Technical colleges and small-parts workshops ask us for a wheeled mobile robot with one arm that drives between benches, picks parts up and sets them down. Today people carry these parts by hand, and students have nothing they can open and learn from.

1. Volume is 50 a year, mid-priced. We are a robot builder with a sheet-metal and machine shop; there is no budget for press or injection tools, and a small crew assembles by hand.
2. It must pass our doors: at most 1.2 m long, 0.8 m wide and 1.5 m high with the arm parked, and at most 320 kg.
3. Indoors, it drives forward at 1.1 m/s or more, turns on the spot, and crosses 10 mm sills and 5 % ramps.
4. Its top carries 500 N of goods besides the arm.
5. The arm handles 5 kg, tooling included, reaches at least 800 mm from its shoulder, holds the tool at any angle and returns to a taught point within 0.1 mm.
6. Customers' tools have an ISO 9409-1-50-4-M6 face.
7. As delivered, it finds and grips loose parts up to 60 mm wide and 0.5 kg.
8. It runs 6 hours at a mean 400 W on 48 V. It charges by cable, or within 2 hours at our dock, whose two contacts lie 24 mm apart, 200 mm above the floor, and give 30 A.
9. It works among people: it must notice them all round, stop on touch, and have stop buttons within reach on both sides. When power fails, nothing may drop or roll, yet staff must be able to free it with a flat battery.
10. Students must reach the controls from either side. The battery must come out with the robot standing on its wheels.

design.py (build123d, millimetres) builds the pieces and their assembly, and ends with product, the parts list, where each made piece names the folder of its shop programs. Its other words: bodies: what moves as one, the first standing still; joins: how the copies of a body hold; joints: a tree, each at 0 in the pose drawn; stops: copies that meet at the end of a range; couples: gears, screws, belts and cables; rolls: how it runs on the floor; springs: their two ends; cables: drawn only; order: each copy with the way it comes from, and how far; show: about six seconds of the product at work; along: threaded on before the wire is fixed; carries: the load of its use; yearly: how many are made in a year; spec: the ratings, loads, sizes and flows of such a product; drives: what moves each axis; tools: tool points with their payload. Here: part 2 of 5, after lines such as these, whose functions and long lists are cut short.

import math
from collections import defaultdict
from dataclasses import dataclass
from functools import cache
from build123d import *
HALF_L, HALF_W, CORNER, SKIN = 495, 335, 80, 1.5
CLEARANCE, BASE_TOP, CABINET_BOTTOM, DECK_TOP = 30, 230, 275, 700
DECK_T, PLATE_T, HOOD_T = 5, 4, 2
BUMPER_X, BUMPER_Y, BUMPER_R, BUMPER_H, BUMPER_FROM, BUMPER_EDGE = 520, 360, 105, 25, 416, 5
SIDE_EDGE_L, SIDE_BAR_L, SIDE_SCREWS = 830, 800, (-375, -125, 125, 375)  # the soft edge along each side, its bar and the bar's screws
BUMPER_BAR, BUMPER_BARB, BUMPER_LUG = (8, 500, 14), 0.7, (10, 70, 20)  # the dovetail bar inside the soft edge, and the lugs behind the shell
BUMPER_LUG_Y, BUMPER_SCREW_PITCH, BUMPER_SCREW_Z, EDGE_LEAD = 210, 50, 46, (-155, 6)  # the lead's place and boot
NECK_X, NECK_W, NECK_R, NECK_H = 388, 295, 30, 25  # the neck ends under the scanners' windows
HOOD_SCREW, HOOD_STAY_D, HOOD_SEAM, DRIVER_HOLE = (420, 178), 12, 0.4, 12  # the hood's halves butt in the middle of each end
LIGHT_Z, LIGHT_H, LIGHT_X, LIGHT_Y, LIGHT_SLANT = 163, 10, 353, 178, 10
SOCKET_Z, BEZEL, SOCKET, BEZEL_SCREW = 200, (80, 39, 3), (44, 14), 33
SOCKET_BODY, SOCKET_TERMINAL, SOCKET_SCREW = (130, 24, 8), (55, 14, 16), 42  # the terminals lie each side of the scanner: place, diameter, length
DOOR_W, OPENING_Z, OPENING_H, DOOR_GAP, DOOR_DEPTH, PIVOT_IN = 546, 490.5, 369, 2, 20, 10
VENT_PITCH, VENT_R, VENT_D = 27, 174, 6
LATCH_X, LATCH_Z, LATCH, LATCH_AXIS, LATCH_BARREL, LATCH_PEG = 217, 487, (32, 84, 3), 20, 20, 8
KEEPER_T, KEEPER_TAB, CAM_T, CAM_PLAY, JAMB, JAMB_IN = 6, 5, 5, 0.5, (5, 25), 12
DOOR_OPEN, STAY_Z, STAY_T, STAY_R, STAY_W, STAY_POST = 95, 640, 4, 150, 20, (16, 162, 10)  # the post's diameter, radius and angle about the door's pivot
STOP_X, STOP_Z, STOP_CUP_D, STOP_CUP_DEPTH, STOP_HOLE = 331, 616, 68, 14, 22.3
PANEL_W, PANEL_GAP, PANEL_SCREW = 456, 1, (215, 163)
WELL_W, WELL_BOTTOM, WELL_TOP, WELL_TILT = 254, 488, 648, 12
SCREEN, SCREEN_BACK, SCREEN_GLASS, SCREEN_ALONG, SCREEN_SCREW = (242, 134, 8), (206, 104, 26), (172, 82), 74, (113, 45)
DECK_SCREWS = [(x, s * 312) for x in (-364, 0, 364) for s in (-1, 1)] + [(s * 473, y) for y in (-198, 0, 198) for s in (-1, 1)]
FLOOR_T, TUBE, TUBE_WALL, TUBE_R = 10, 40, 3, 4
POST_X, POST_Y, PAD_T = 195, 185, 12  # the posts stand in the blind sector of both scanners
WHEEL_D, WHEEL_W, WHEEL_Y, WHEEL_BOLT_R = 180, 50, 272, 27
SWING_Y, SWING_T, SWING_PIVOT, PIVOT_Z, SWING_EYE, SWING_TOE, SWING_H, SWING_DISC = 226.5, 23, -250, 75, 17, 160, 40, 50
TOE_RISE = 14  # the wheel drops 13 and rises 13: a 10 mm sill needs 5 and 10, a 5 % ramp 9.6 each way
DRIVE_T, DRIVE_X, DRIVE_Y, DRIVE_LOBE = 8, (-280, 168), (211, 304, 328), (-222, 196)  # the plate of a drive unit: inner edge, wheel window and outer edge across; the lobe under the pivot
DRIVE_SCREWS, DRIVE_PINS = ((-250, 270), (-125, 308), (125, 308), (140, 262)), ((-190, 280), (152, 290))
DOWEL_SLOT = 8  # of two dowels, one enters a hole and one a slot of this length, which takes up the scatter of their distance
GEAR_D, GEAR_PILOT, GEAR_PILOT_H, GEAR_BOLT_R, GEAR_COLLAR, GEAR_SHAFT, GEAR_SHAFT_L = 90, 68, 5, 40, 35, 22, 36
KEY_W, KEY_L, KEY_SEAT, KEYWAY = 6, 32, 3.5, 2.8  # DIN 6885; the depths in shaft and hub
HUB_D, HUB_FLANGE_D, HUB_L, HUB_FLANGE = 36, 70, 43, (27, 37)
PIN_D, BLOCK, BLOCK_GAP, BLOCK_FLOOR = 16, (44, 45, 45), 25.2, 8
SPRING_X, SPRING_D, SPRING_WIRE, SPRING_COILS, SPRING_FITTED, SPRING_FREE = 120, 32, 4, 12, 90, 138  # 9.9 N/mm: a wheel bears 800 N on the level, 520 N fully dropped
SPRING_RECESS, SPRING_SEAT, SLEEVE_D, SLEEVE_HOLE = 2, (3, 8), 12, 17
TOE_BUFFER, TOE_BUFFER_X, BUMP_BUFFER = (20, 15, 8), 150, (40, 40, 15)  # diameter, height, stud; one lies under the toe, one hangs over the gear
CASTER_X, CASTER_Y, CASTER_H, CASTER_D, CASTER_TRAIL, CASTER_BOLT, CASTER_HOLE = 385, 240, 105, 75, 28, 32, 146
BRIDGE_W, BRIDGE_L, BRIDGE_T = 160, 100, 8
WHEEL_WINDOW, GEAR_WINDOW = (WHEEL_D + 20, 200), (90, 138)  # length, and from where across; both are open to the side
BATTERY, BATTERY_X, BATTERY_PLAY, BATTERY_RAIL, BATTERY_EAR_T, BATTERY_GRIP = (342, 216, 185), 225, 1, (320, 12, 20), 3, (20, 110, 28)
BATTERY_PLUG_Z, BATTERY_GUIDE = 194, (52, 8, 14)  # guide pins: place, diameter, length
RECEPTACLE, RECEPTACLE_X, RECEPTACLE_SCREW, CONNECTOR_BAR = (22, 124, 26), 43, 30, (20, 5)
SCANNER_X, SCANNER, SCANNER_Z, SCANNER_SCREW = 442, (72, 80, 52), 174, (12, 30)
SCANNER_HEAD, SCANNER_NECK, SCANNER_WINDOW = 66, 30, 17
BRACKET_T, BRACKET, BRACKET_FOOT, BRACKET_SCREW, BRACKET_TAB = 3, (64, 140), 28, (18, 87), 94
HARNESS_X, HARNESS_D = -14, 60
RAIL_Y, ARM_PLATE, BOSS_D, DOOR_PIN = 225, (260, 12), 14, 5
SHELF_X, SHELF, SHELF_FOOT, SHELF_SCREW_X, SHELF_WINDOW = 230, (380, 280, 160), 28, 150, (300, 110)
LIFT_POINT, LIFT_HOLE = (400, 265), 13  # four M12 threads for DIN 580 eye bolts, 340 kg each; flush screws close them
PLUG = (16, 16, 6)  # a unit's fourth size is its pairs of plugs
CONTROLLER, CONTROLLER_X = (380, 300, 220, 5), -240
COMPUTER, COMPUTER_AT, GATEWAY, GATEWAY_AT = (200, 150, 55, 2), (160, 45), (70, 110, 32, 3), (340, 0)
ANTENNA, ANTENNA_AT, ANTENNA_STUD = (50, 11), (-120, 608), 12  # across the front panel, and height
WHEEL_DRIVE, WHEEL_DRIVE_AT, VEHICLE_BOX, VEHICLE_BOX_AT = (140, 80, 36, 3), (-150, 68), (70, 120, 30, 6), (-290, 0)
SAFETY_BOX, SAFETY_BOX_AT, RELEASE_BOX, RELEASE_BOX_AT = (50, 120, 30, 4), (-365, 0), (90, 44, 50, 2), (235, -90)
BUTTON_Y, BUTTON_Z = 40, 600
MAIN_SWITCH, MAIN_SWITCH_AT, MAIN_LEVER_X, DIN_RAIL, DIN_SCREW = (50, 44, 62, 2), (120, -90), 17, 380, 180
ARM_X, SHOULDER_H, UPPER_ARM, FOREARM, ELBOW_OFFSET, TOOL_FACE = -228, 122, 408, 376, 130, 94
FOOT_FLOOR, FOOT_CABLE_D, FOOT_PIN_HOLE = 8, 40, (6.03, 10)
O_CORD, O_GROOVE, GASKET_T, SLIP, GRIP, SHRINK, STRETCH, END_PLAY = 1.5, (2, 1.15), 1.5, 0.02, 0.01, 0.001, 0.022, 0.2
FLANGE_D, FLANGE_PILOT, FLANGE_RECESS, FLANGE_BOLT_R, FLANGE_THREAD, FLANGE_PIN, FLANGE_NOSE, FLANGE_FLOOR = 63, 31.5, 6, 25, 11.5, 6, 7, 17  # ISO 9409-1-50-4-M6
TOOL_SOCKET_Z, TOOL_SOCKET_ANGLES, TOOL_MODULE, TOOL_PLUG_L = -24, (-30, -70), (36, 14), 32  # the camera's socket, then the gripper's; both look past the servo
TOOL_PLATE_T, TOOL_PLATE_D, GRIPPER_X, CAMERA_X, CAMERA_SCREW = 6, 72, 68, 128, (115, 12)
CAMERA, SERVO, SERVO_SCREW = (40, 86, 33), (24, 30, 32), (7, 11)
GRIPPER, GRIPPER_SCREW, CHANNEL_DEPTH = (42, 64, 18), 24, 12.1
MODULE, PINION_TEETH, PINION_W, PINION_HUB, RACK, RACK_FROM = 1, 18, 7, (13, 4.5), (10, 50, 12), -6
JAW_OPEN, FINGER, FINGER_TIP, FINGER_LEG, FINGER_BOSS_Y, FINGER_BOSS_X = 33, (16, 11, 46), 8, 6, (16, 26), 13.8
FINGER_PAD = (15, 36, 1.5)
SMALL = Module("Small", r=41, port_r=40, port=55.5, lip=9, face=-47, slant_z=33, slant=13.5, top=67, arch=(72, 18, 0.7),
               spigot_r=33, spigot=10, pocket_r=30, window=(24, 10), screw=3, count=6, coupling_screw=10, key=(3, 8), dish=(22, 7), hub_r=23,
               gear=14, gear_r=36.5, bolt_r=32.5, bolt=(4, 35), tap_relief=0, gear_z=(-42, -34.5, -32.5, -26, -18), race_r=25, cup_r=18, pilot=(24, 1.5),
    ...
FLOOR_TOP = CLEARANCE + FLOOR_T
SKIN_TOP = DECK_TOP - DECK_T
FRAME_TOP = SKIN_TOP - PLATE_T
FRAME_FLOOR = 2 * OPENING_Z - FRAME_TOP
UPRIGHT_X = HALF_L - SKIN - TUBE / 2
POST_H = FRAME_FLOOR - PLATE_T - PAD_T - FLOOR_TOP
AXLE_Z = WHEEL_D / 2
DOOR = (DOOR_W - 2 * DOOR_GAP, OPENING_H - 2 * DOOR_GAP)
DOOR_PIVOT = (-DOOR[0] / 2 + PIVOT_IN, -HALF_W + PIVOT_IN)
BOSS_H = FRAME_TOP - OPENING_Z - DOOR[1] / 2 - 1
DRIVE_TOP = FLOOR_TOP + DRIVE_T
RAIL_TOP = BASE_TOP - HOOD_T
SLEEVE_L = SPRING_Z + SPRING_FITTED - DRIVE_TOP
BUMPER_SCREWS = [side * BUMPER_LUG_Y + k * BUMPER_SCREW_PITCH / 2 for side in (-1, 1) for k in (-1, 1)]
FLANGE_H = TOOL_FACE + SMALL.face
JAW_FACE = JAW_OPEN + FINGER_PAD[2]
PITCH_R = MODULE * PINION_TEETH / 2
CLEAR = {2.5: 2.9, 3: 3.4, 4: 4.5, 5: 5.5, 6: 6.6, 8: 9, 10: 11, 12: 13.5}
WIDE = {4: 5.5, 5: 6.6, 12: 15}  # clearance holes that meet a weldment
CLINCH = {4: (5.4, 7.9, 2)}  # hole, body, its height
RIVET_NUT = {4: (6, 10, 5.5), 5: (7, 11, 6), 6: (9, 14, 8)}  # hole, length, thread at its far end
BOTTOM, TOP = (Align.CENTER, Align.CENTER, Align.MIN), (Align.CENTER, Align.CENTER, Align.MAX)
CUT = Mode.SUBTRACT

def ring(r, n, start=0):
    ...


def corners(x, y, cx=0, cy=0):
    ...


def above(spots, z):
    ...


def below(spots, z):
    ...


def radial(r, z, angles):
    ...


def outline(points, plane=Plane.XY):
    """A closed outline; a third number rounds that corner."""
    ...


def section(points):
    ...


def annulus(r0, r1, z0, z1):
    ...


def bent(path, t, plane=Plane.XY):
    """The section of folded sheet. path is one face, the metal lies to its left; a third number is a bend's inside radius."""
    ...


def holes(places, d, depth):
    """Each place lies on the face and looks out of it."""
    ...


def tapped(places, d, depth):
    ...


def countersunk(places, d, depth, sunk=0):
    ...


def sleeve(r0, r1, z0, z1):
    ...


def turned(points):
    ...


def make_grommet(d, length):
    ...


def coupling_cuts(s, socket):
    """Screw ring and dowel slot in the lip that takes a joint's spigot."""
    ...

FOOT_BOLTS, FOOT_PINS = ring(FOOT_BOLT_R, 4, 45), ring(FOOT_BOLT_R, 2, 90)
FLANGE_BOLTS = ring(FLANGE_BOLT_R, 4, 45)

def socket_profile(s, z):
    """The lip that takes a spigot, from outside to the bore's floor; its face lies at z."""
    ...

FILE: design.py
FLANGE_TAPS = (below(FLANGE_BOLTS, -FLANGE_H), 6, FLANGE_THREAD)  # blind, so that the wrist stays sealed


def tool_flange_profile():
    s, floor = SMALL, FLANGE_FLOOR - FLANGE_H
    return [(0, FLANGE_RECESS - FLANGE_H), (FLANGE_PILOT / 2, FLANGE_RECESS - FLANGE_H), (FLANGE_PILOT / 2, -FLANGE_H, 0.5), (FLANGE_D / 2, -FLANGE_H, 0.5), (FLANGE_D / 2, FLANGE_NOSE - FLANGE_H),
            (s.r, FLANGE_NOSE - FLANGE_H, 1), (s.r, -s.lip, 0.5), *socket_profile(s, 0), (s.pocket_r, -s.spigot), (s.pocket_r, floor), (0, floor)]


@cache
def make_tool_flange():
    with BuildPart() as part:
        revolve(section(tool_flange_profile()), Axis.Z)
        coupling_cuts(SMALL, Location())
        tapped(*FLANGE_TAPS)
        holes(below([(FLANGE_BOLT_R, 0)], -FLANGE_H), FLANGE_PIN, 7)
        holes(below([(FLANGE_BOLT_R, 0)], -FLANGE_H), FLANGE_PIN - 0.2, 7.6)
        holes(radial(SMALL.r, TOOL_SOCKET_Z, TOOL_SOCKET_ANGLES), 8, 13)
    return part.part


@cache
def make_tool_module():
    return turned([(0, 0), (TOOL_MODULE[0] / 2, 0), (TOOL_MODULE[0] / 2, TOOL_MODULE[1], 1), (0, TOOL_MODULE[1])])


# ================================================================ Gripper and camera: z = 0 is the tool face, +x points along the plate
SERVO_BOLTS = corners(*SERVO_SCREW, GRIPPER_X)
GRIPPER_BOLTS = [(GRIPPER_X, side * GRIPPER_SCREW) for side in (-1, 1)]
CAMERA_BOLTS = [(CAMERA_SCREW[0], side * CAMERA_SCREW[1]) for side in (-1, 1)]
FINGER_BOLTS = [(FINGER_BOSS_X, y) for y in FINGER_BOSS_Y]
RACK_X = PITCH_R - MODULE
RACK_GAPS = [k * math.pi * MODULE for k in range(-1, 14)]
BACKLASH = 0.1


@cache
def make_tool_plate():
    x0, x1, x2, w = GRIPPER_X - GRIPPER[0] / 2, GRIPPER_X + GRIPPER[0] / 2, CAMERA_SCREW[0] + 7, TOOL_PLATE_D / 2
    with BuildPart() as part:
        extrude(outline([(-w, -w, w - 1), (x0, -w), (x1, -w + 4, 4), (x1 + 10, -20, 6), (x2, -20, 5), (x2, 20, 5), (x1 + 10, 20, 6), (x1, w - 4, 4), (x0, w), (-w, w, w - 1)]),
                amount=TOOL_PLATE_T, dir=(0, 0, -1))
        revolve(section([(0, 0), (FLANGE_PILOT / 2 - SLIP, 0), (FLANGE_PILOT / 2 - SLIP, 3, 0.5), (0, 3)]), Axis.Z)
        countersunk(below(FLANGE_BOLTS, -TOOL_PLATE_T), 6, TOOL_PLATE_T)
        countersunk(below(SERVO_BOLTS + CAMERA_BOLTS, -TOOL_PLATE_T), 3, TOOL_PLATE_T)
        holes(above(GRIPPER_BOLTS, 0), CLEAR[4], TOOL_PLATE_T)
        holes([Pos(FLANGE_BOLT_R, 0, 0)], FLANGE_PIN + 0.03, TOOL_PLATE_T)
        holes([Pos(GRIPPER_X, 0, 0)], 10, TOOL_PLATE_T)
    return part.part


def jaw_slot(side):
    """Middle and length of the slot whose ends stop a jaw."""
    return (side * FINGER_BOSS_X, side * (sum(FINGER_BOSS_Y) - JAW_OPEN) / 2), FINGER_BOSS_Y[1] - FINGER_BOSS_Y[0] + JAW_OPEN + 5.8


@cache
def make_gripper_body():
    with BuildPart() as part:
        with BuildSketch():
            RectangleRounded(GRIPPER[0], GRIPPER[1], 2)
        extrude(amount=-GRIPPER[2])
        with BuildSketch():
            with Locations(*[(side * (RACK_X + RACK[0] / 2), 0) for side in (-1, 1)]):
                Rectangle(RACK[0] + 0.1, GRIPPER[1] + 2)
            Circle(PITCH_R + 2)
        extrude(amount=-CHANNEL_DEPTH, mode=CUT)
        with BuildSketch():
            for middle, length in map(jaw_slot, (-1, 1)):
                with Locations(middle):
                    SlotOverall(length, 6, rotation=90)
        extrude(amount=-GRIPPER[2], mode=CUT)
        tapped(above([(0, y) for _, y in GRIPPER_BOLTS], 0), 4, 9.5)
    return part.part


@cache
def make_rack():
    lean, half = math.tan(math.radians(20)), math.pi * MODULE / 4 + BACKLASH / 2
    with BuildPart() as part:
        with BuildSketch():
            with Locations((RACK_X, RACK_FROM)):
                Rectangle(RACK[0], RACK[1], align=Align.MIN)
            for y in RACK_GAPS:
                Polygon(*[(PITCH_R + x, y + side * (half - x * lean)) for x, side in ((-1.2, -1), (1.25, -1), (1.25, 1), (-1.2, 1))], align=None, mode=CUT)
        extrude(amount=RACK[2])
        tapped(below(FINGER_BOLTS, 0), 3, 7)
    return part.part


@cache
def make_pinion():
    base, root, tip = PITCH_R * math.cos(math.radians(20)), PITCH_R - 1.25 * MODULE, PITCH_R + MODULE
    roll = lambda r: math.tan(a := math.acos(min(base / r, 1))) - a
    half = lambda r: (math.pi * MODULE / 2 - BACKLASH) / (2 * PITCH_R) + roll(PITCH_R) - roll(r)
    polar = lambda r, a: (r * math.cos(a), r * math.sin(a))
    radii, step = (base, (2 * base + tip) / 3, tip), 2 * math.pi / PINION_TEETH
    with BuildPart() as part:
        with BuildSketch():
            with BuildLine():
                for a in (k * step for k in range(PINION_TEETH)):
                    for side in (-1, 1):
                        Line(polar(root, a + side * half(base)), polar(base, a + side * half(base)))
                        ThreePointArc(*[polar(r, a + side * half(r)) for r in radii])
                    ThreePointArc(polar(tip, a - half(tip)), polar(tip, a), polar(tip, a + half(tip)))
                    ThreePointArc(polar(root, a + half(base)), polar(root, a + step / 2), polar(root, a + step - half(base)))
            make_face()
        extrude(amount=PINION_W)
        Cylinder(PINION_HUB[0] / 2, PINION_HUB[1], align=TOP)
        holes([Pos(0, 0, PINION_W)], 6.02, 20)
        holes(radial(PINION_HUB[0] / 2, -PINION_HUB[1] / 2, [0]), 3, 5)
    return part.part


def finger_plan():
    half, back, out = FINGER[0] / 2, JAW_FACE + FINGER[1], RACK_X + RACK[0]
    return [(-half, JAW_FACE), (half + 1.8, JAW_FACE, 1.6), (half + 1.8, FINGER_BOSS_Y[0] - 14, 2), (out, FINGER_BOSS_Y[0] - 14, 2), (out, back, 2), (-half, back)]


def finger_side():
    back = JAW_FACE + FINGER[1]
    return [(JAW_FACE, -FINGER_LEG), (back, -FINGER_LEG), (back, -FINGER[2] / 2), (JAW_FACE + FINGER_TIP, -FINGER[2], 2), (JAW_FACE, -FINGER[2])]


FINGER_BOSS_H = GRIPPER[2] - CHANNEL_DEPTH + 0.2


@cache
def make_finger():
    with BuildPart() as part:
        extrude(outline(finger_plan()), amount=FINGER_LEG, dir=(0, 0, -1))
        extrude(outline(finger_side(), Plane.YZ), amount=FINGER[0] / 2, both=True)
        with BuildSketch():
            with Locations((FINGER_BOSS_X, sum(FINGER_BOSS_Y) / 2)):
                SlotCenterToCenter(FINGER_BOSS_Y[1] - FINGER_BOSS_Y[0], 5.8, rotation=90)
        extrude(amount=FINGER_BOSS_H)
        countersunk(below(FINGER_BOLTS, -FINGER_LEG), 3, 20)
    return part.part


@cache
def make_finger_pad():
    with BuildPart() as part:
        with BuildSketch():
            RectangleRounded(*FINGER_PAD[:2], 1)
        extrude(amount=FINGER_PAD[2])
    return part.part


@cache
def make_tool_plug():
    """Straight M8 cable plug, IEC 61076-2-104; z = 0 is the flange's face."""
    return turned([(4, 2.2), (5, 2.2, 0.3), (5, 12, 0.3), (4.5, 12), (4.5, 22), (2.8, TOOL_PLUG_L), (1.6, TOOL_PLUG_L), (1.6, 5.8), (4, 5.8)])


SERVO_TAPS = (below(corners(*SERVO_SCREW), 0), 3, 6)
CAMERA_TAPS = (below([(x - CAMERA_X, y) for x, y in CAMERA_BOLTS], 0), 3, 6)


@cache
def make_servo():
    with BuildPart() as part:
        with BuildSketch():
            RectangleRounded(SERVO[0], SERVO[1], 3)
        extrude(amount=SERVO[2])
        Cylinder(4.97, 2, align=TOP)
        holes(below([(0, 0)], -2), 6.1, 12)
        holes(*SERVO_TAPS)
    return part.part


@cache
def make_servo_shaft():
    with BuildPart() as part:
        revolve(annulus(0, 3, -TOOL_PLATE_T - 11.7, 9.9), Axis.Z)
        with Locations((2.5, 0, -TOOL_PLATE_T)):
            Box(2, 6, 15, align=(Align.MIN, Align.CENTER, Align.MAX), mode=CUT)
    return part.part


@cache
def make_camera():
    with BuildPart() as part:
        with BuildSketch():
            RectangleRounded(CAMERA[0], CAMERA[1], 9)
        extrude(amount=CAMERA[2])
        fillet(part.edges().group_by(Axis.Z)[-1] + part.edges().group_by(Axis.Z)[0], 3)
        with BuildSketch():
            with Locations((6, 0)):
                SlotOverall(70, 16, rotation=90)
        extrude(amount=1, mode=CUT)
        holes(*CAMERA_TAPS)
    return part.part


@cache
def make_camera_glass():
    with BuildPart() as part:
        with BuildSketch():
            SlotOverall(70, 16, rotation=90)
        extrude(amount=1)
        with Locations((0, -25), (0, -8), (0, 25)):
            Cylinder(4, 0.6, align=TOP)
    return part.part


# ================================================================ Chassis
POSTS, CASTERS = corners(POST_X, POST_Y), corners(CASTER_X, CASTER_Y)
DRIVE_BOLTS, DRIVE_DOWELS = ([(x, side * y) for side in (-1, 1) for x, y in spots] for spots in (DRIVE_SCREWS, DRIVE_PINS))
BRACKET_BOLTS, HOOD_BOLTS = corners(*BRACKET_SCREW), corners(*HOOD_SCREW)
WHEEL_DRIVES = [(WHEEL_DRIVE_AT[0], side * WHEEL_DRIVE_AT[1]) for side in (-1, 1)]
EAR, EAR_T = 16, 2


def ear_bolts(size, at=(0, 0)):
    """Screws in the two ears of a bought electrical unit."""
    return corners(size[0] / 2 - 40, size[1] / 2 + EAR / 2, *at) if size[0] > 150 else corners(0, size[1] / 2 + EAR / 2, *at)[::2]


BASE_UNIT_BOLTS = [p for at in WHEEL_DRIVES for p in ear_bolts(WHEEL_DRIVE, at)] + ear_bolts(VEHICLE_BOX, VEHICLE_BOX_AT) + ear_bolts(SAFETY_BOX, SAFETY_BOX_AT)
FLOOR_TAPS = [(above(spots, FLOOR_T), d, FLOOR_T) for spots, d in ((DRIVE_BOLTS, 8), (corners(*BRACKET_SCREW, -SCANNER_X) + corners(*BRACKET_SCREW, SCANNER_X), 6), (BASE_UNIT_BOLTS, 4))]


def plan(inset=0):
    with BuildSketch() as sketch:
        RectangleRounded(2 * (HALF_L - inset), 2 * (HALF_W - inset), CORNER - inset)
    return sketch.sketch


@cache
def make_floor_plate():
    with BuildPart() as part:
        with BuildSketch():
            add(plan(3))
            with Locations(*CASTERS):
                Circle(CASTER_HOLE / 2, mode=CUT)
            for length, y in (WHEEL_WINDOW, GEAR_WINDOW):  # a drive unit slides out sideways
                with Locations((0, -HALF_W), (0, HALF_W)):
                    RectangleRounded(length, 2 * (HALF_W - y), 10, mode=CUT)
        extrude(amount=FLOOR_T)
        holes(above(DRIVE_DOWELS, FLOOR_T), 6, FLOOR_T)
        for taps in FLOOR_TAPS:
            holes(*taps)
    return part.part


def box_tube(length, nuts=(), d=5):
    """40 x 40 tube along z, with holes for rivet nuts."""
    with BuildPart() as part:
        with BuildSketch():
            RectangleRounded(TUBE, TUBE, TUBE_R)
            RectangleRounded(TUBE - 2 * TUBE_WALL, TUBE - 2 * TUBE_WALL, TUBE_R - TUBE_WALL, mode=CUT)
        extrude(amount=length)
        if nuts:
            holes(nuts, RIVET_NUT[d][0], TUBE_WALL + 1)
    return part.part


def wall_places(spots):
    """Places (x, z) on a tube's +y wall."""
    return [Pos(x, TUBE / 2, z) * Rot(-90, 0, 0) for x, z in spots]


BASE_RAIL_L, FRAME_RAIL_L, UPRIGHT_L = 2 * POST_X - TUBE, 2 * UPRIGHT_X - TUBE, FRAME_TOP - FRAME_FLOOR
BASE_RAIL_NUTS = wall_places([(0, BASE_RAIL_L / 2)])
UPRIGHT_NUTS = wall_places((RAIL_Y - PANEL_SCREW[0], UPRIGHT_L / 2 + k * PANEL_SCREW[1]) for k in (-1, 0, 1))


@cache
def make_post():
    return box_tube(POST_H)


@cache
def make_base_rail():
    return box_tube(BASE_RAIL_L, BASE_RAIL_NUTS, 6)


@cache
def make_post_pad():
    with BuildPart() as part:
        with BuildSketch():
            RectangleRounded(TUBE, TUBE, TUBE_R)
            Circle(6, mode=CUT)
        extrude(amount=PAD_T)
    return part.part


HOOD_STAY_L = RAIL_TOP - CASTER_H - BRIDGE_T
HOOD_STAY_TAP = ([Pos(0, 0, HOOD_STAY_L)], 5, 12)
BUMPER_LUG_TAPS = ([Pos(0, k * BUMPER_SCREW_PITCH / 2, BUMPER_SCREW_Z - FLOOR_TOP) * Rot(0, 90, 0) for k in (-1, 1)], 4, BUMPER_LUG[0])


@cache
def make_hood_stay():
    with BuildPart() as part:
        Cylinder(HOOD_STAY_D / 2, HOOD_STAY_L, align=BOTTOM)
        tapped(*HOOD_STAY_TAP)
    return part.part


@cache
def make_bumper_lug():
    """The shell lies against its face at x = 0."""
    with BuildPart() as part:
        Box(*BUMPER_LUG, align=(Align.MAX, Align.CENTER, Align.MIN))
        holes(*BUMPER_LUG_TAPS)
    return part.part


CASTER_BOLTS = corners(CASTER_BOLT, CASTER_BOLT)


@cache
def make_caster_bridge():
    y, z = BRIDGE_W / 2, FLOOR_TOP - CASTER_H
    with BuildPart() as part:
        extrude(bent([(-y, z), (-y, 0, 10), (y, 0, 10), (y, z)], BRIDGE_T, Plane.YZ), amount=BRIDGE_L / 2, both=True)
        holes(above(CASTER_BOLTS, BRIDGE_T), 8, BRIDGE_T)
    return part.part


@cache
def make_caster_plate():
    with BuildPart() as part:
        with BuildSketch():
            RectangleRounded(84, 84, 8)
        extrude(amount=-4)
        Cylinder(10, 16, align=TOP)
        holes(above(CASTER_BOLTS, 0), CLEAR[8], 4)
    return part.part


CASTER_AXLE = CASTER_D / 2 - CASTER_H


@cache
def make_caster_fork():
    with BuildPart() as part:
        revolve(annulus(10.05, 29, -20, -4.1), Axis.Z)
        for y in (-17, 21):
            extrude(outline([(-22, -16), (22, -16), (20, -30), (-CASTER_TRAIL + 10, CASTER_AXLE - 14, 10), (-CASTER_TRAIL - 14, CASTER_AXLE - 8, 10)], Plane.XZ.offset(-y)), amount=4, dir=(0, -1, 0))
        with Locations((-CASTER_TRAIL, 0, CASTER_AXLE)):
            Cylinder(6, 46, rotation=(90, 0, 0))
    return part.part


@cache
def make_caster_wheel():
    with BuildPart() as part:
        revolve(outline([(6.05, -16.8), (12, -16.8), (12, -15), (CASTER_D / 2, -15, 4), (CASTER_D / 2, 15, 4), (12, 15), (12, 16.8), (6.05, 16.8)], Plane.XZ), Axis.Z)
    return part.part


PIVOT_H = PIVOT_Z - DRIVE_TOP
DRIVE_PLATE_TAPS = [(above([(x, SWING_Y)], DRIVE_T), d, DRIVE_T) for x, d in ((SPRING_X, 8), (TOE_BUFFER_X, 6))]
DRIVE_PIN_HOLE = 6.05


@cache
def make_drive_plate():
    """Carries pivot, spring and toe buffer, so that a drive comes out as one unit with its spring held. It is turned over for the left side."""
    (x0, x1), (y0, y1, y2), (lobe_x, lobe_y), x = DRIVE_X, DRIVE_Y, DRIVE_LOBE, WHEEL_WINDOW[0] / 2
    with BuildPart() as part:
        with BuildSketch():
            add(outline([(x0, lobe_y, 5), (lobe_x, lobe_y, 5), (lobe_x, y0, 5), (-x, y0, 5), (-x, y1, 10), (x, y1, 10), (x, y0, 5), (x1, y0, 5), (x1, y2, 10), (-x - 50, y2, 20), (x0, y2 - 48, 10)]))
            with Locations(*DRIVE_SCREWS):
                Circle(CLEAR[8] / 2, mode=CUT)
            with Locations(DRIVE_PINS[1]):
                SlotOverall(DOWEL_SLOT, DRIVE_PIN_HOLE, mode=CUT)
        extrude(amount=DRIVE_T)
        holes(above(DRIVE_PINS[:1], DRIVE_T), DRIVE_PIN_HOLE, DRIVE_T)
        for taps in DRIVE_PLATE_TAPS:
            holes(*taps)
    return part.part


@cache
def make_pivot_block():
    with BuildPart() as part:
        Box(*BLOCK, align=BOTTOM)
        with Locations((0, 0, BLOCK_FLOOR)):
            Box(BLOCK[0], BLOCK_GAP, BLOCK[2], align=BOTTOM, mode=CUT)
        holes([Pos(0, BLOCK[1] / 2, PIVOT_H) * Rot(-90, 0, 0)], PIN_D, BLOCK[1])
    return part.part


def pivot_pin_profile():
    r, z = PIN_D / 2 - SLIP, -BLOCK[1] - 0.1
    return [(0, z - 4.5), (r, z - 4.5, 0.8), (r, z - 1.35), (6, z - 1.35), (6, z), (r, z), (r, 0), (11, 0), (11, 4, 0.5), (0, 4)]


@cache
def make_pivot_pin():
    return turned(pivot_pin_profile())


@cache
def make_pin_clip():
    with BuildPart() as part:
        with BuildSketch():
            Circle(11.5)
            Circle(6, mode=CUT)
            Polygon((0, -5), (12, -5.5), (12, 5.5), (0, 5), align=None, mode=CUT)
        extrude(amount=1.3)
    return part.part


@cache
def make_pivot_bush():
    return turned([(PIN_D / 2 + SLIP, -11), (10 + 2 * GRIP, -11, 0.3), (10 + 2 * GRIP, 0), (13, 0), (13, 1), (PIN_D / 2 + SLIP, 1)])


GEAR_BOLTS, WHEEL_BOLTS = ring(GEAR_BOLT_R, 4, 45), ring(WHEEL_BOLT_R, 6, 30)
SPRING_WAY = [Pos(SPRING_X, SWING_H / 2, 0) * Rot(-90, 0, 0)]
SLEEVE_WAY = [SPRING_WAY[0] * Pos(0.3, 0, -SPRING_RECESS)]  # off centre: the hole swings toward the pivot
SWING_END, SWING_PIVOT_AT = SWING_PIVOT - SWING_EYE, (SWING_PIVOT, PIVOT_Z - AXLE_Z)
PILOT_DEPTH = GEAR_PILOT_H + 1


def swing_arm(side):
    """In side view, the wheel's axis at the origin. The gear lies against the face at -side."""
    h, t = SWING_H / 2, SWING_T / 2
    inner, outer = (below, above)[::side]
    with BuildPart() as part:
        with BuildSketch():
            add(outline([(SWING_END, SWING_PIVOT_AT[1] - SWING_EYE, 12), (0, -h), (0, TOE_RISE - h), (SWING_TOE, TOE_RISE - h, 3), (SWING_TOE, h, 8), (0, h),
                         (SWING_END, SWING_PIVOT_AT[1] + SWING_EYE, 12)]))
            Circle(SWING_DISC)
            fillet([v for v in vertices() if abs(math.hypot(v.X, v.Y) - SWING_DISC) < 0.01], 20)
            Circle(HUB_D / 2 + 4, mode=CUT)
            with Locations(SWING_PIVOT_AT):
                Circle(10, mode=CUT)
        extrude(amount=t, both=True)
        holes(inner([(0, 0)], -side * t), GEAR_PILOT, PILOT_DEPTH)
        holes(outer(GEAR_BOLTS, side * t), 11, 7)
        holes(outer(GEAR_BOLTS, side * t), CLEAR[6], SWING_T)
        holes(SPRING_WAY, SPRING_D + 1, SPRING_RECESS)
        holes(SLEEVE_WAY, SLEEVE_HOLE, SWING_H)
    return part.part


@cache
def make_left_swing_arm():
    return swing_arm(1)


@cache
def make_right_swing_arm():
    return swing_arm(-1)


@cache
def make_spring():
    # The coil is drawn as the room that it fills
    return sleeve(SPRING_D / 2 - SPRING_WIRE, SPRING_D / 2, 0, SPRING_FITTED)


@cache
def make_spring_sleeve():
    return sleeve(SLEEVE_D / 2 - 1.5, SLEEVE_D / 2, 0, SLEEVE_L)


def spring_seat_profile():
    """It stands on the sleeve, and centres the spring's upper end."""
    (t, long), spigot, bore = SPRING_SEAT, SPRING_D / 2 - SPRING_WIRE - 0.4, SLEEVE_D / 2 + 0.1
    return [(CLEAR[8] / 2, 0), (bore, 0), (bore, -long, 0.5), (spigot, -long, 1), (spigot, 0), (SPRING_D / 2 + 1, 0, 0.3), (SPRING_D / 2 + 1, t, 0.3), (CLEAR[8] / 2, t)]


@cache
def make_spring_seat():
    return turned(spring_seat_profile())


@cache
def make_buffer(size):
    d, high, stud = size
    return turned([(0, -stud), (3, -stud), (3, 0), (d / 2, 0), (d / 2, high), (0, high)])


GEAR_TAPS = (above(GEAR_BOLTS, 0), 6, 14)
HUB_Z = 10
GEAR_SHAFT_TAP = ([Pos(0, 0, HUB_Z + GEAR_SHAFT_L)], 8, 19)
KEY_AT, KEYWAY_R = Pos(GEAR_SHAFT / 2 - KEY_SEAT, 0, HUB_Z + (GEAR_SHAFT_L - KEY_L) / 2), GEAR_SHAFT / 2 + KEYWAY


@cache
def make_gearmotor():
    """z = 0 is the gear's mounting face."""
    pilot, bore = GEAR_PILOT / 2 - SLIP, GEAR_COLLAR / 2 + 0.05
    with BuildPart() as part:
        revolve(section([(0, -70), (GEAR_D / 2, -70, 1), (GEAR_D / 2, 0, 1), (pilot, 0), (pilot, GEAR_PILOT_H, 0.5), (bore, GEAR_PILOT_H), (bore, -20), (0, -20)]), Axis.Z)
        with BuildSketch(Plane.XY.offset(-70)):
            RectangleRounded(60, 60, 8)
        extrude(amount=-130)
        with Locations((0, 36, -170), (0, 36, -110)):
            Box(20, 12, 24)
        holes(*GEAR_TAPS)
    return part.part


@cache
def make_gear_shaft():
    collar, end = GEAR_COLLAR / 2, HUB_Z + GEAR_SHAFT_L
    with BuildPart() as part:
        revolve(section([(0, -19.9), (collar, -19.9), (collar, HUB_Z), (GEAR_SHAFT / 2 - 0.01, HUB_Z), (GEAR_SHAFT / 2 - 0.01, end, 0.5), (0, end)]), Axis.Z)
        with Locations(KEY_AT):
            Box(KEY_W, KEY_W, KEY_L, align=(Align.MIN, Align.CENTER, Align.MIN), mode=CUT)
        holes(*GEAR_SHAFT_TAP)
    return part.part


@cache
def make_key():
    with BuildPart() as part:
        Box(KEY_W, KEY_W, KEY_L, align=(Align.MIN, Align.CENTER, Align.MIN))
    return part.part


def hub_profile():
    r, (z0, z1) = HUB_D / 2, HUB_FLANGE
    return [(GEAR_SHAFT / 2, 0, 0.5), (r, 0, 0.5), (r, z0), (HUB_FLANGE_D / 2, z0, 0.5), (HUB_FLANGE_D / 2, z1, 0.5), (r - SLIP, z1), (r - SLIP, HUB_L, 0.5), (GEAR_SHAFT / 2, HUB_L, 0.5)]


@cache
def make_wheel_hub():
    with BuildPart() as part:
        revolve(section(hub_profile()), Axis.Z)
        Box(KEYWAY_R, KEY_W + 0.02, HUB_L, align=(Align.MIN, Align.CENTER, Align.MIN), mode=CUT)  # DIN 6885 keyway
        holes(above(WHEEL_BOLTS, HUB_FLANGE[1]), 6, HUB_FLANGE[1] - HUB_FLANGE[0])
    return part.part


@cache
def make_wheel():
    r, w = WHEEL_D / 2, WHEEL_W / 2
    with BuildPart() as part:
        revolve(outline([(HUB_D / 2, -10), (r - 24, -10), (r - 22, -w), (r, -w, 5), (r, w, 5), (r - 22, w), (r - 24, 0), (HUB_D / 2, 0)], Plane.XZ), Axis.Z)
        holes(above(WHEEL_BOLTS, 0), CLEAR[6], 10)
    return part.part


BATTERY_RAIL_Y = BATTERY[1] / 2 + BATTERY_PLAY + BATTERY_RAIL[1] / 2
BATTERY_RAIL_TAP = ([Pos(0, 0, BATTERY_RAIL[2] / 2) * Rot(0, 90, 0)], 6, 15)
BATTERY_BOLTS = [Pos(BATTERY[0] / 2 + BATTERY_EAR_T, side * BATTERY_RAIL_Y, 0) * BATTERY_RAIL_TAP[0][0] for side in (-1, 1)]
RECEPTACLE_BOLTS = [(0, side * RECEPTACLE_SCREW) for side in (-1, 1)]
RECEPTACLE_TAPS = (above(RECEPTACLE_BOLTS, RECEPTACLE[2]), 4, 9)
CONNECTOR_BAR_L = 2 * POST_Y - TUBE

@cache
def make_battery():
    """A drawer pack: its plug lies in the inner end, its ears and grip at the outer."""
    (long, wide, high), (y, d, pin) = BATTERY, BATTERY_GUIDE
    with BuildPart() as part:
        with BuildSketch():
            RectangleRounded(long, wide, 6)
        extrude(amount=high)
        fillet(part.edges().group_by(Axis.Z)[-1], 4)
        with Locations((long / 2, 0, 0)):
            Box(BATTERY_EAR_T, 2 * BATTERY_RAIL_Y + 16, BATTERY_RAIL[2], align=(Align.MIN, Align.CENTER, Align.MIN))
        with Locations((long / 2, 0, high / 2)):
            Box(*BATTERY_GRIP, align=(Align.MAX, Align.CENTER, Align.CENTER), mode=CUT)
        holes([Pos(-long / 2, side * y, BATTERY_PLUG_Z - FLOOR_TOP) * Rot(0, -90, 0) for side in (-1, 1)], d + 0.4, pin + 1)
        holes(BATTERY_BOLTS, CLEAR[6], BATTERY_EAR_T)
    return part.part


@cache
def make_battery_receptacle():
    """The pack plugs itself in as it is pushed home; two pointed pins lead it and keep its inner end down. Contacts and floating inserts are left out."""
    y, d, long = BATTERY_GUIDE
    pin = turned([(0, 0), (d / 2, 0), (d / 2, long, 3), (0, long)])
    with BuildPart() as part:
        Box(*RECEPTACLE, align=BOTTOM)
        with Locations(*[Pos(RECEPTACLE[0] / 2, side * y, RECEPTACLE[2] / 2) * Rot(0, 90, 0) for side in (-1, 1)]):
            add(pin)
        holes(*RECEPTACLE_TAPS)
    return part.part


@cache
def make_connector_bar():
    with BuildPart() as part:
        with BuildSketch():
            Rectangle(CONNECTOR_BAR[0], CONNECTOR_BAR_L)
            with Locations(*RECEPTACLE_BOLTS):
                Circle(WIDE[4] / 2, mode=CUT)
        extrude(amount=CONNECTOR_BAR[1])
    return part.part


@cache
def make_battery_rail():
    """Guides the pack; the pack's ear is screwed to its end at x = 0."""
    with BuildPart() as part:
        Box(*BATTERY_RAIL, align=(Align.MAX, Align.CENTER, Align.MIN))
        tapped(*BATTERY_RAIL_TAP)
    return part.part


def hat(width, height, foot, t):
    """A folded bridge with two feet; width and height are inside."""
    y = width / 2
    return bent([(-y - foot, 0), (-y, 0, t), (-y, height, t), (y, height, t), (y, 0, t), (y + foot, 0)], t, Plane.YZ)


SCANNER_BOLTS = [(SCANNER_SCREW[0], side * SCANNER_SCREW[1]) for side in (-1, 1)]
SCANNER_TAPS = (below(SCANNER_BOLTS, 0), 4, 8)
BRACKET_H, TAB_X = SCANNER_Z - FLOOR_TOP - BRACKET_T, HALF_L - SKIN - SOCKET_BODY[2] - SCANNER_X
BRACKET_TAPS = ([Pos(TAB_X, side * SOCKET_SCREW, SOCKET_Z - FLOOR_TOP) * Rot(0, 90, 0) for side in (-1, 1)], 3, BRACKET_T)


@cache
def make_scanner_bracket():
    """A bridge whose feet stand out where a driver reaches them. Its tab carries the charging socket, which so stays on the chassis when the hood comes off."""
    tab = [(0, BRACKET_H), (TAB_X, BRACKET_H, BRACKET_T), (TAB_X, SOCKET_Z + SOCKET_BODY[1] / 2 - FLOOR_TOP)]
    with BuildPart() as part:
        extrude(hat(BRACKET[1], BRACKET_H, BRACKET_FOOT, BRACKET_T), amount=BRACKET[0] / 2, both=True)
        extrude(bent(tab, BRACKET_T, Plane.XZ), amount=BRACKET_TAB / 2, both=True)
        holes(above(BRACKET_BOLTS, BRACKET_T), CLEAR[6], BRACKET_T)
        holes(above(SCANNER_BOLTS, BRACKET_H + BRACKET_T), CLEAR[4], BRACKET_T)
        holes(*BRACKET_TAPS)
    return part.part


@cache
def make_scanner():
    with BuildPart() as part:
        with BuildSketch():
            RectangleRounded(SCANNER[0], SCANNER[1], 5)
        extrude(amount=SCANNER[2])
        Cylinder(SCANNER_HEAD / 2, SCANNER[2] + SCANNER_NECK, align=BOTTOM)
        holes(*SCANNER_TAPS)
    return part.part


@cache
def make_scanner_window():
    r = SCANNER_HEAD / 2 - 0.5
    return turned([(0, 0), (r - 2.5, 0), (r, SCANNER_WINDOW - 3), (r, SCANNER_WINDOW, 1), (0, SCANNER_WINDOW)])


def unit_plugs(size):
    long, short, pairs = max(size[:2]), min(size[:2]), size[3]
    return [((k + 0.5) * long / pairs - long / 2, side * short / 4)[::1 if size[0] > size[1] else -1] for k in range(pairs) for side in (-1, 1)]


@cache
def make_unit(size):
    """A bought electrical unit with two ears, its plugs on top."""
    with BuildPart() as part:
        with BuildSketch():
            RectangleRounded(size[0], size[1], 3)
        extrude(amount=size[2])
        Box(size[0] - 10, size[1] + 2 * EAR, EAR_T, align=BOTTOM)
        with Locations(*above(unit_plugs(size), size[2])):
            Box(*PLUG, align=BOTTOM)
        holes(above(ear_bolts(size), EAR_T), CLEAR[4], EAR_T)
    return part.part


@cache
def make_main_switch():
    """Its lever faces the door, beside the ear's screw."""
    with BuildPart() as part:
        add(make_unit(MAIN_SWITCH))
        with Locations((MAIN_LEVER_X, -MAIN_SWITCH[1] / 2 - 6, MAIN_SWITCH[2] - 18)):
            Box(10, 12, 8)
    return part.part


# ================================================================ Hood
def corner_path(x, y, inset=0):
    """From the long side at x, round the corner, to the end face at y."""
    return [(x, inset - HALF_W), (HALF_L - inset, inset - HALF_W, CORNER - inset - SKIN), (HALF_L - inset, -y)]


def light_window(side, less=0):
    """The room of one corner light, cut through the shell."""
    h, slant = LIGHT_H / 2 - less, LIGHT_SLANT * (1 - 2 * less / LIGHT_H)
    x, y = LIGHT_X + 2.5 * less, LIGHT_Y + 2.5 * less
    with BuildPart() as part:
        extrude(outline([(x, -h), (HALF_L + 5, -h), (HALF_L + 5, h), (x + slant, h)], Plane.XZ), amount=HALF_W + 5, dir=(0, side, 0))
        extrude(outline([(side * (y + slant), -h), (side * (HALF_W + 5), -h), (side * (HALF_W + 5), h), (side * y, h)], Plane.YZ), amount=HALF_L + 5, dir=(1, 0, 0), mode=Mode.INTERSECT)
    return part.part


def on_ends(spots):
    """Places (y, z) on both end faces."""
    return [Pos(end * HALF_L, y, z) * Rot(0, 90 * end, 0) for end in (-1, 1) for y, z in spots]


def side_wall(z, seam=0):
    """One long side with its two corners, up to the middle of each end."""
    # The cabinet's halves meet in a weld that is dressed flush
    r = CORNER - SKIN
    return bent([(-HALF_L, -seam / 2), (-HALF_L, -HALF_W, r), (HALF_L, -HALF_W, r), (HALF_L, -seam / 2)], SKIN, Plane.XY.offset(z))


BEZEL_BOLTS = [(side * BEZEL_SCREW, 0) for side in (-1, 1)]
SOCKET_TAPS = (above(BEZEL_BOLTS, -SKIN), 3, 7)
SOCKET_BOLTS = above([(side * SOCKET_SCREW, 0) for side in (-1, 1)], -SKIN)
SIDE_WAY = Pos(0, HALF_L - HALF_W, 0) * Rot(0, 0, -90)  # brings what is drawn on the rear end to the near side
SIDE_NUTS = [SIDE_WAY * Pos(HALF_L - SKIN, y, BUMPER_SCREW_Z) * Rot(0, -90, 0) for y in SIDE_SCREWS]


@cache
def make_base_shell():
    windows = [Pos(0, 0, LIGHT_Z) * light_window(-1), Pos(0, 0, LIGHT_Z) * Rot(0, 0, 180) * light_window(1)]
    with BuildPart() as part:
        extrude(side_wall(CLEARANCE, HOOD_SEAM), amount=BASE_TOP - CLEARANCE, dir=(0, 0, 1))
        add(windows, mode=CUT)
        with BuildSketch(Plane.YZ):
            with Locations((0, SOCKET_Z)):
                RectangleRounded(SOCKET[0] + 6, SOCKET[1] + 6, 2)
        extrude(amount=HALF_L, both=True, mode=CUT)
        holes(on_ends([(-BEZEL_SCREW, SOCKET_Z)]), CLEAR[3], SKIN)
        holes(on_ends([(EDGE_LEAD[0], BUMPER_SCREW_Z)])[1:], EDGE_LEAD[1] + 0.5, SKIN)
        holes(on_ends([(y, BUMPER_SCREW_Z) for y in BUMPER_SCREWS if y < 0]), WIDE[4], SKIN)
        holes(SIDE_NUTS, CLINCH[4][0], SKIN)
    return part.part


@cache
def make_right_lens():
    with BuildPart() as part:
        extrude(bent(corner_path(LIGHT_X, LIGHT_Y), SKIN), amount=LIGHT_H, both=True)
        add(light_window(-1, 0.4), mode=Mode.INTERSECT)
    return part.part


@cache
def make_left_lens():
    return mirror(make_right_lens(), Plane.XZ)


@cache
def make_light_strip():
    path = corner_path(LIGHT_X - 8, LIGHT_Y - 8, SKIN)
    with BuildPart() as part:
        extrude(bent([path[0], (*path[1][:2], CORNER - SKIN - 3), path[2]], 3), amount=LIGHT_H / 2 + 4, both=True)
    return part.part


@cache
def make_hood_top():
    """One half. Its slots pass the posts as it slides on from the side."""
    with BuildPart() as part:
        with BuildSketch():
            add(plan(SKIN))
            with Locations((-POST_X, 0), (POST_X, 0)):
                RectangleRounded(TUBE + 6, 2 * POST_Y + TUBE + 6, 4, mode=CUT)
            with Locations((-SCANNER_X, 0), (SCANNER_X, 0)):
                Circle(SCANNER_HEAD / 2 + 2, mode=CUT)
            SlotCenterToCenter(2 * abs(HARNESS_X), HARNESS_D + 4, mode=CUT)
            with Locations(*HOOD_BOLTS):
                Circle(WIDE[5] / 2, mode=CUT)
            split(bisect_by=Plane.XZ.offset(HOOD_SEAM / 2))
        extrude(amount=HOOD_T)
    return part.part


@cache
def make_neck():
    with BuildPart() as part:
        extrude(bent([(-NECK_X, -HOOD_SEAM / 2), (-NECK_X, -NECK_W, NECK_R), (NECK_X, -NECK_W, NECK_R), (NECK_X, -HOOD_SEAM / 2)], SKIN), amount=NECK_H / 2, both=True)
    return part.part


def on_bar(ys):
    """Places on the bumper bar's outer face."""
    return [Pos(HALF_L + BUMPER_BAR[0], y, BUMPER_SCREW_Z) * Rot(0, 90, 0) for y in ys]


BUMPER_AT = (HALF_L, 0, BUMPER_SCREW_Z)


def dovetail():
    """The bar's section, from the shell outward and from its middle up."""
    deep, half = BUMPER_BAR[0], BUMPER_BAR[2] / 2
    flank = [(0, BUMPER_BARB - half), (deep - 2, -half), (deep, 1 - half)]
    return flank + [(x, -z) for x, z in flank[::-1]]


def bumper_bar(length=BUMPER_BAR[1]):
    with BuildPart() as part:
        extrude(outline(dovetail(), Plane(BUMPER_AT, x_dir=(1, 0, 0), z_dir=(0, -1, 0))), amount=length / 2, both=True)
    return part.part


@cache
def make_bumper():
    """It is screwed on from outside, through the shell; the safety edge snaps over it and hides the screws."""
    with BuildPart() as part:
        add(bumper_bar())
        countersunk(on_bar(BUMPER_SCREWS), 4, BUMPER_BAR[0])
        holes(on_bar(EDGE_LEAD[:1]), EDGE_LEAD[1] + 0.5, BUMPER_BAR[0])
    return part.part


@cache
def make_safety_edge():
    """Skinned foam round a switching strip: it switches in its first 3 mm, and gives 12. The strip is left out."""
    with BuildPart() as part:
        with BuildSketch(Plane.XY.offset(CLEARANCE)):
            RectangleRounded(2 * BUMPER_X, 2 * BUMPER_Y, BUMPER_R)
        extrude(amount=BUMPER_H)
        fillet(part.edges().group_by(Axis.Z)[-1], BUMPER_EDGE)
        extrude(plan(), amount=CLEARANCE + BUMPER_H, mode=CUT)
        split(bisect_by=Plane.YZ.offset(BUMPER_FROM), keep=Keep.TOP)
        add(bumper_bar(), mode=CUT)
        with Locations(*on_bar(EDGE_LEAD[:1])):  # the lead's boot and its slim plug pass bar and shell
            Cylinder(EDGE_LEAD[1] / 2, BUMPER_BAR[0] + SKIN + 3, align=TOP)
    return part.part


@cache
def make_side_bumper():
    """Drawn as on the rear end. It stays on its half of the hood, whose shell leans on the floor plate when pressed."""
    with BuildPart() as part:
        add(bumper_bar(SIDE_BAR_L))
        countersunk(on_bar(SIDE_SCREWS), 4, BUMPER_BAR[0])
    return part.part


@cache
def make_side_edge():
    """Drawn as on the rear end. Its strip plugs into an end edge's at the corner, and so needs no lead of its own."""
    top = CLEARANCE + BUMPER_H
    with BuildPart() as part:
        extrude(outline([(HALF_L, CLEARANCE), (BUMPER_X, CLEARANCE), (BUMPER_X, top, BUMPER_EDGE), (HALF_L, top)], Plane.XZ), amount=SIDE_EDGE_L / 2, both=True)
        add(bumper_bar(SIDE_BAR_L), mode=CUT)
    return part.part


@cache
def make_bezel():
    with BuildPart() as part:
        with BuildSketch():
            RectangleRounded(BEZEL[0], BEZEL[1], 3)
        extrude(amount=BEZEL[2])
        with BuildSketch():
            RectangleRounded(SOCKET[0] + 5, SOCKET[1] + 5, 2)
        extrude(amount=0.2 - SKIN)
        Box(SOCKET[0] + 0.6, SOCKET[1] + 0.6, 4 * BEZEL[2], mode=CUT)
        countersunk(above(BEZEL_BOLTS, BEZEL[2]), 3, BEZEL[2])
    return part.part


def socket_body():
    """It stands on the scanner's bracket, with its leads bolted to its two covered terminals; the bezel round its nose clamps the hood's halves to it."""
    y, d, long = SOCKET_TERMINAL
    with BuildPart() as part:
        with Locations((0, 0, -SKIN)):
            Box(*SOCKET, SKIN + BEZEL[2], align=BOTTOM)
            Box(*SOCKET_BODY, align=TOP)
        with Locations(*above([(-y, 0), (y, 0)], -SKIN - SOCKET_BODY[2])):
            Cylinder(d / 2, long, align=TOP)
        holes(*SOCKET_TAPS)
        countersunk(SOCKET_BOLTS, 3, SOCKET_BODY[2])
    return part.part


@cache
def make_charge_socket():
    with BuildPart() as part:
        add(socket_body())
        holes(above([(-6, 0), (6, 0)], BEZEL[2]), 4.5, 9)
    return part.part


@cache
def make_dock_contacts():
    with BuildPart() as part:
        add(socket_body())
        with Locations((0, 0, BEZEL[2])):
            with GridLocations(24, 0, 2, 1):
                Box(16, 10, 2, align=BOTTOM)
    return part.part


# ================================================================ Cabinet
LIFT_POINTS = corners(*LIFT_POINT)
DOOR_PINS = [DOOR_PIVOT, (-DOOR_PIVOT[0], -DOOR_PIVOT[1])]
SHELF_BOLTS = corners(SHELF_SCREW_X, SHELF[1] / 2 + SHELF_FOOT - 9)
DIN_BOLTS = [(SHELF_X + k * DIN_SCREW, 0) for k in (-1, 1)]
FRAME_FLOOR_TAPS = ear_bolts(CONTROLLER, (CONTROLLER_X, 0)) + [(SHELF_X + x, y) for x, y in SHELF_BOLTS] + DIN_BOLTS
SHELF_NUTS = below([(x - SHELF_X, y) for unit in ((COMPUTER, COMPUTER_AT), (GATEWAY, GATEWAY_AT), (MAIN_SWITCH, MAIN_SWITCH_AT), (RELEASE_BOX, RELEASE_BOX_AT)) for x, y in ear_bolts(*unit)], SHELF[2])


def arm_holes(x, bolt, pin):
    """The foot's pattern in a plate's sketch."""
    with Locations((x, 0)):
        Circle(FOOT_CABLE_D / 2, mode=CUT)
        with Locations(*FOOT_BOLTS):
            Circle(bolt / 2, mode=CUT)
        if pin:
            with Locations(*FOOT_PINS):
                Circle(pin / 2, mode=CUT)


@cache
def make_cabinet_floor():
    with BuildPart() as part:
        with BuildSketch():
            add(plan(SKIN))
            for spots, d in ((POSTS, WIDE[12]), (DOOR_PINS, DOOR_PIN + 0.5), (FRAME_FLOOR_TAPS, 4), ([(HARNESS_X, 0)], HARNESS_D), (HOOD_BOLTS, DRIVER_HOLE)):
                with Locations(*spots):
                    Circle(d / 2, mode=CUT)
        extrude(amount=PLATE_T)
    return part.part


@cache
def make_antenna():
    """It stands on the front panel, within the bumper's reach."""
    r, h = ANTENNA[0] / 2, ANTENNA[1]
    return turned([(0, -h), (r, -h, 3), (r, 0), (ANTENNA_STUD / 2, 0), (ANTENNA_STUD / 2, 14, 0.5), (0, 14)])


@cache
def make_panel_nut(d, flats):
    with BuildPart() as part:
        with BuildSketch():
            RegularPolygon(flats / 2, 6, major_radius=False)
            Circle(d / 2, mode=CUT)
        extrude(amount=4)
    return part.part


@cache
def make_duct_grommet():
    return make_grommet(HARNESS_D, FRAME_FLOOR - BASE_TOP + 4)


@cache
def make_arm_grommet():
    return make_grommet(FOOT_CABLE_D, FOOT_FLOOR + DECK_T + PLATE_T + ARM_PLATE[1] + 2)


@cache
def make_cabinet_top():
    with BuildPart() as part:
        with BuildSketch():
            add(plan(SKIN))
            for x0, x1 in ((-UPRIGHT_X + 25, ARM_X - ARM_PLATE[0] / 2), (ARM_X + ARM_PLATE[0] / 2, UPRIGHT_X - 25)):
                with Locations(((x0 + x1) / 2, 0)):
                    RectangleRounded(x1 - x0, 2 * RAIL_Y - TUBE, 20, mode=CUT)
            for spots, d in ((DECK_SCREWS, RIVET_NUT[5][0]), (DOOR_PINS, DOOR_PIN + 0.5), (LIFT_POINTS, LIFT_HOLE)):
                with Locations(*spots):
                    Circle(d / 2, mode=CUT)
            arm_holes(ARM_X, CLEAR[8], 7)
        extrude(amount=PLATE_T)
    return part.part


@cache
def make_arm_plate():
    with BuildPart() as part:
        with BuildSketch():
            Rectangle(ARM_PLATE[0], 2 * RAIL_Y - TUBE)
            arm_holes(0, 8, 6)
        extrude(amount=ARM_PLATE[1])
    return part.part


@cache
def make_deck():
    with BuildPart() as part:
        with BuildSketch():
            add(plan())
            for spots, d in ((DECK_SCREWS, WIDE[5]), (LIFT_POINTS, LIFT_HOLE)):
                with Locations(*spots):
                    Circle(d / 2, mode=CUT)
            arm_holes(ARM_X, CLEAR[8], 7)
        extrude(amount=DECK_T)
    return part.part


@cache
def make_upright():
    return box_tube(UPRIGHT_L, UPRIGHT_NUTS, 4)


@cache
def make_frame_rail():
    return box_tube(FRAME_RAIL_L)


@cache
def make_jamb():
    with BuildPart() as part:
        Box(*JAMB, UPRIGHT_L, align=BOTTOM)
    return part.part


@cache
def make_side_skin():
    with BuildPart() as part:
        extrude(side_wall(CABINET_BOTTOM), amount=SKIN_TOP - CABINET_BOTTOM, dir=(0, 0, 1))
        with BuildSketch(Plane.XZ.offset(HALF_W)):
            with Locations((0, OPENING_Z)):
                RectangleRounded(DOOR_W, OPENING_H, 2)
            with Locations((-STOP_X, STOP_Z), (STOP_X, STOP_Z)):
                Circle(STOP_CUP_D / 2)
        extrude(amount=-SKIN, mode=CUT)
        with BuildSketch(Plane.YZ):
            with Locations((0, OPENING_Z)):
                RectangleRounded(PANEL_W, OPENING_H, 2)
        extrude(amount=HALF_L, both=True, mode=CUT)
    return part.part


@cache
def make_stop_cup():
    r, z = STOP_CUP_D / 2, STOP_CUP_DEPTH
    with BuildPart() as part:
        revolve(bent([(r, 0), (r, -z, 3), (STOP_HOLE / 2, -z)], SKIN, Plane.XZ), Axis.Z)
    return part.part


@cache
def make_stop_disc():
    return sleeve(STOP_HOLE / 2, 30, 0, 1)


@cache
def make_stop_button():
    """Mushroom head for a 22.3 hole; z = 0 bears on the yellow disc."""
    with BuildPart() as part:
        revolve(outline([(0, -14), (11, -14), (11, 0), (14.5, 0), (14.5, 9), (11, 9), (11, 14), (20, 15), (20, 26, 5), (0, 28)], Plane.XZ), Axis.Z)
    return part.part


@cache
def make_push_button():
    """Flush head for a 22.3 hole."""
    return turned([(0, -13), (11, -13), (11, 0), (14.5, 0), (14.5, 9, 1), (11.5, 9), (11.5, 8), (0, 8)])


@cache
def make_stop_block():
    with BuildPart() as part:
        Cylinder(15, 14, align=TOP)
        with Locations((0, 0, -14)):
            Box(30, 36, 26, align=TOP)
        holes([Pos(0, 0, 0)], 22, 13)
    return part.part


def vent_holes():
    steps = range(-13, 14)
    return [(i * VENT_PITCH / 2, j * VENT_PITCH / 2) for i in steps for j in steps if (i + j) % 2 == 0 and math.hypot(i, j) * VENT_PITCH / 2 <= VENT_R]


LATCH_Y = OPENING_Z - LATCH_Z - LATCH_AXIS


@cache
def make_door():
    """Its face lies at z = 0; z runs into the cabinet and y downward."""
    (x, y), relief = (DOOR[0] / 2, DOOR[1] / 2), 2 * SKIN + 0.5
    with BuildPart() as part:
        extrude(bent([(-y, DOOR_DEPTH), (-y, 0, SKIN), (y, 0, SKIN), (y, DOOR_DEPTH)], SKIN, Plane.YZ), amount=x - relief, both=True)
        extrude(bent([(-x, DOOR_DEPTH), (-x, 0, SKIN), (x, 0, SKIN), (x, DOOR_DEPTH)], SKIN, Plane.XZ), amount=y - relief, both=True)
        holes([Pos(DOOR_PIVOT[0], y, PIVOT_IN) * Rot(-90, 0, 0)], DOOR_PIN + 0.25, DOOR[1])
        holes([Pos(LATCH_X, LATCH_Y, SKIN)], LATCH_BARREL + 0.3, SKIN)
        holes([Pos(LATCH_X, LATCH_Y + 2 * LATCH_AXIS, SKIN)], LATCH_PEG + 0.3, SKIN)
        holes(above(vent_holes(), SKIN), VENT_D, SKIN)
    return part.part


@cache
def make_door_stay():
    """A quadrant about the door's pivot, welded along the door's back. Its hook meets the stay post before the door meets the skin."""
    (d, r, angle), back = STAY_POST, SKIN - PIVOT_IN
    hook = Rot(0, 0, angle + DOOR_OPEN) * Pos(0, d / 2)
    with BuildPart() as part:
        with BuildSketch():
            Circle(STAY_R)
            Circle(STAY_R - STAY_W, mode=CUT)
            with Locations(Pos(0, back) * Rot(0, 0, 180), hook * Pos(0, STAY_W)):
                Rectangle(3 * STAY_R, 2 * STAY_R, align=(Align.CENTER, Align.MIN), mode=CUT)
            with Locations(hook * Pos(STAY_R - STAY_W, 0)):
                Rectangle(r + d / 2 - STAY_R + STAY_W, STAY_W, align=Align.MIN)
            with Locations((0, back)):
                Rectangle(STAY_R, STAY_W / 2, align=Align.MIN)
        extrude(amount=STAY_T)
    return part.part


STAY_POST_L = FRAME_TOP - STAY_Z + STAY_T


@cache
def make_stay_post():
    with BuildPart() as part:
        Cylinder(STAY_POST[0] / 2, STAY_POST_L, align=BOTTOM)
    return part.part


def hinge_boss_profile():
    return [(DOOR_PIN / 2, 0, 0.3), (BOSS_D / 2, 0, 0.3), (BOSS_D / 2, BOSS_H, 0.3), (DOOR_PIN / 2, BOSS_H, 0.3)]


@cache
def make_hinge_boss():
    return turned(hinge_boss_profile())


@cache
def make_keeper():
    """x runs from the opening's edge along the skin to the jamb, y inward from the skin's face. The shut door lies against its tab."""
    with BuildPart() as part:
        extrude(outline([(2, SKIN), (JAMB_IN, SKIN), (JAMB_IN, DOOR_DEPTH + KEEPER_TAB), (-12, DOOR_DEPTH + KEEPER_TAB, 1), (-12, DOOR_DEPTH, 1), (2, DOOR_DEPTH, 1)]), amount=KEEPER_T, dir=(0, 0, 1))
    return part.part


CAM_Z = DOOR_DEPTH + KEEPER_TAB + CAM_PLAY


@cache
def make_latch_body():
    with BuildPart() as part:
        with BuildSketch():
            with Locations((0, LATCH_AXIS)):
                SlotOverall(LATCH[1], LATCH[0], rotation=90)
        extrude(amount=-LATCH[2])
        chamfer(part.edges().group_by(Axis.Z)[0], 1)
        Cylinder(LATCH_BARREL / 2, CAM_Z - 0.1, align=BOTTOM)
        with Locations((0, 2 * LATCH_AXIS, 0)):
            Cylinder(LATCH_PEG / 2, 4, align=BOTTOM)
        with BuildSketch(Plane.XY.offset(-LATCH[2])):  # finger recess
            with Locations((0, LATCH_AXIS + 13)):
                SlotOverall(44, 20, rotation=90)
        extrude(amount=1, mode=CUT)
        Cylinder(6.05, 60, mode=CUT)
        holes(below([(0, 0)], -LATCH[2]), 16.1, 2)
    return part.part


@cache
def make_latch_spindle():
    with BuildPart() as part:
        revolve(section([(0, -LATCH[2] - 2), (8, -LATCH[2] - 2, 1), (8, 1.9 - LATCH[2]), (6, 1.9 - LATCH[2]), (6, CAM_Z), (0, CAM_Z)]), Axis.Z)
        with Locations((0, 0, CAM_Z)):
            Box(8, 8, CAM_T - 0.2, align=BOTTOM)
        with Locations((0, 0, -LATCH[2] - 2)):
            Box(1.5, 8, 6, mode=CUT)
        holes([Pos(0, 0, CAM_Z + CAM_T)], 5, 11)
    return part.part


@cache
def make_latch_cam():
    reach = DOOR_W / 2 - LATCH_X - 3
    with BuildPart() as part:
        with BuildSketch():
            with Locations((reach / 2 - 5, 0)):
                SlotOverall(reach + 10, 20)
            Rectangle(8.2, 8.2, mode=CUT)
        extrude(amount=CAM_T)
    return part.part


PANEL_BOLTS = [(side * PANEL_SCREW[0], k * PANEL_SCREW[1]) for side in (-1, 1) for k in (-1, 0, 1)]
BUTTONS = [(side * BUTTON_Y, BUTTON_Z - OPENING_Z) for side in (-1, 1)]  # reset and brake release, on the front panel
WELL_Y0, WELL_Y1 = WELL_BOTTOM - OPENING_Z, WELL_TOP - OPENING_Z
WELL_DEPTH = SKIN + (WELL_TOP - WELL_BOTTOM) * math.tan(math.radians(WELL_TILT))
SCREEN_PLACE = Pos(0, WELL_Y0, -SKIN) * Rot(-WELL_TILT, 0, 0) * Pos(0, SCREEN_ALONG, 0)
SCREEN_TAPS = (below(corners(*SCREEN_SCREW), 0), 3, 6)
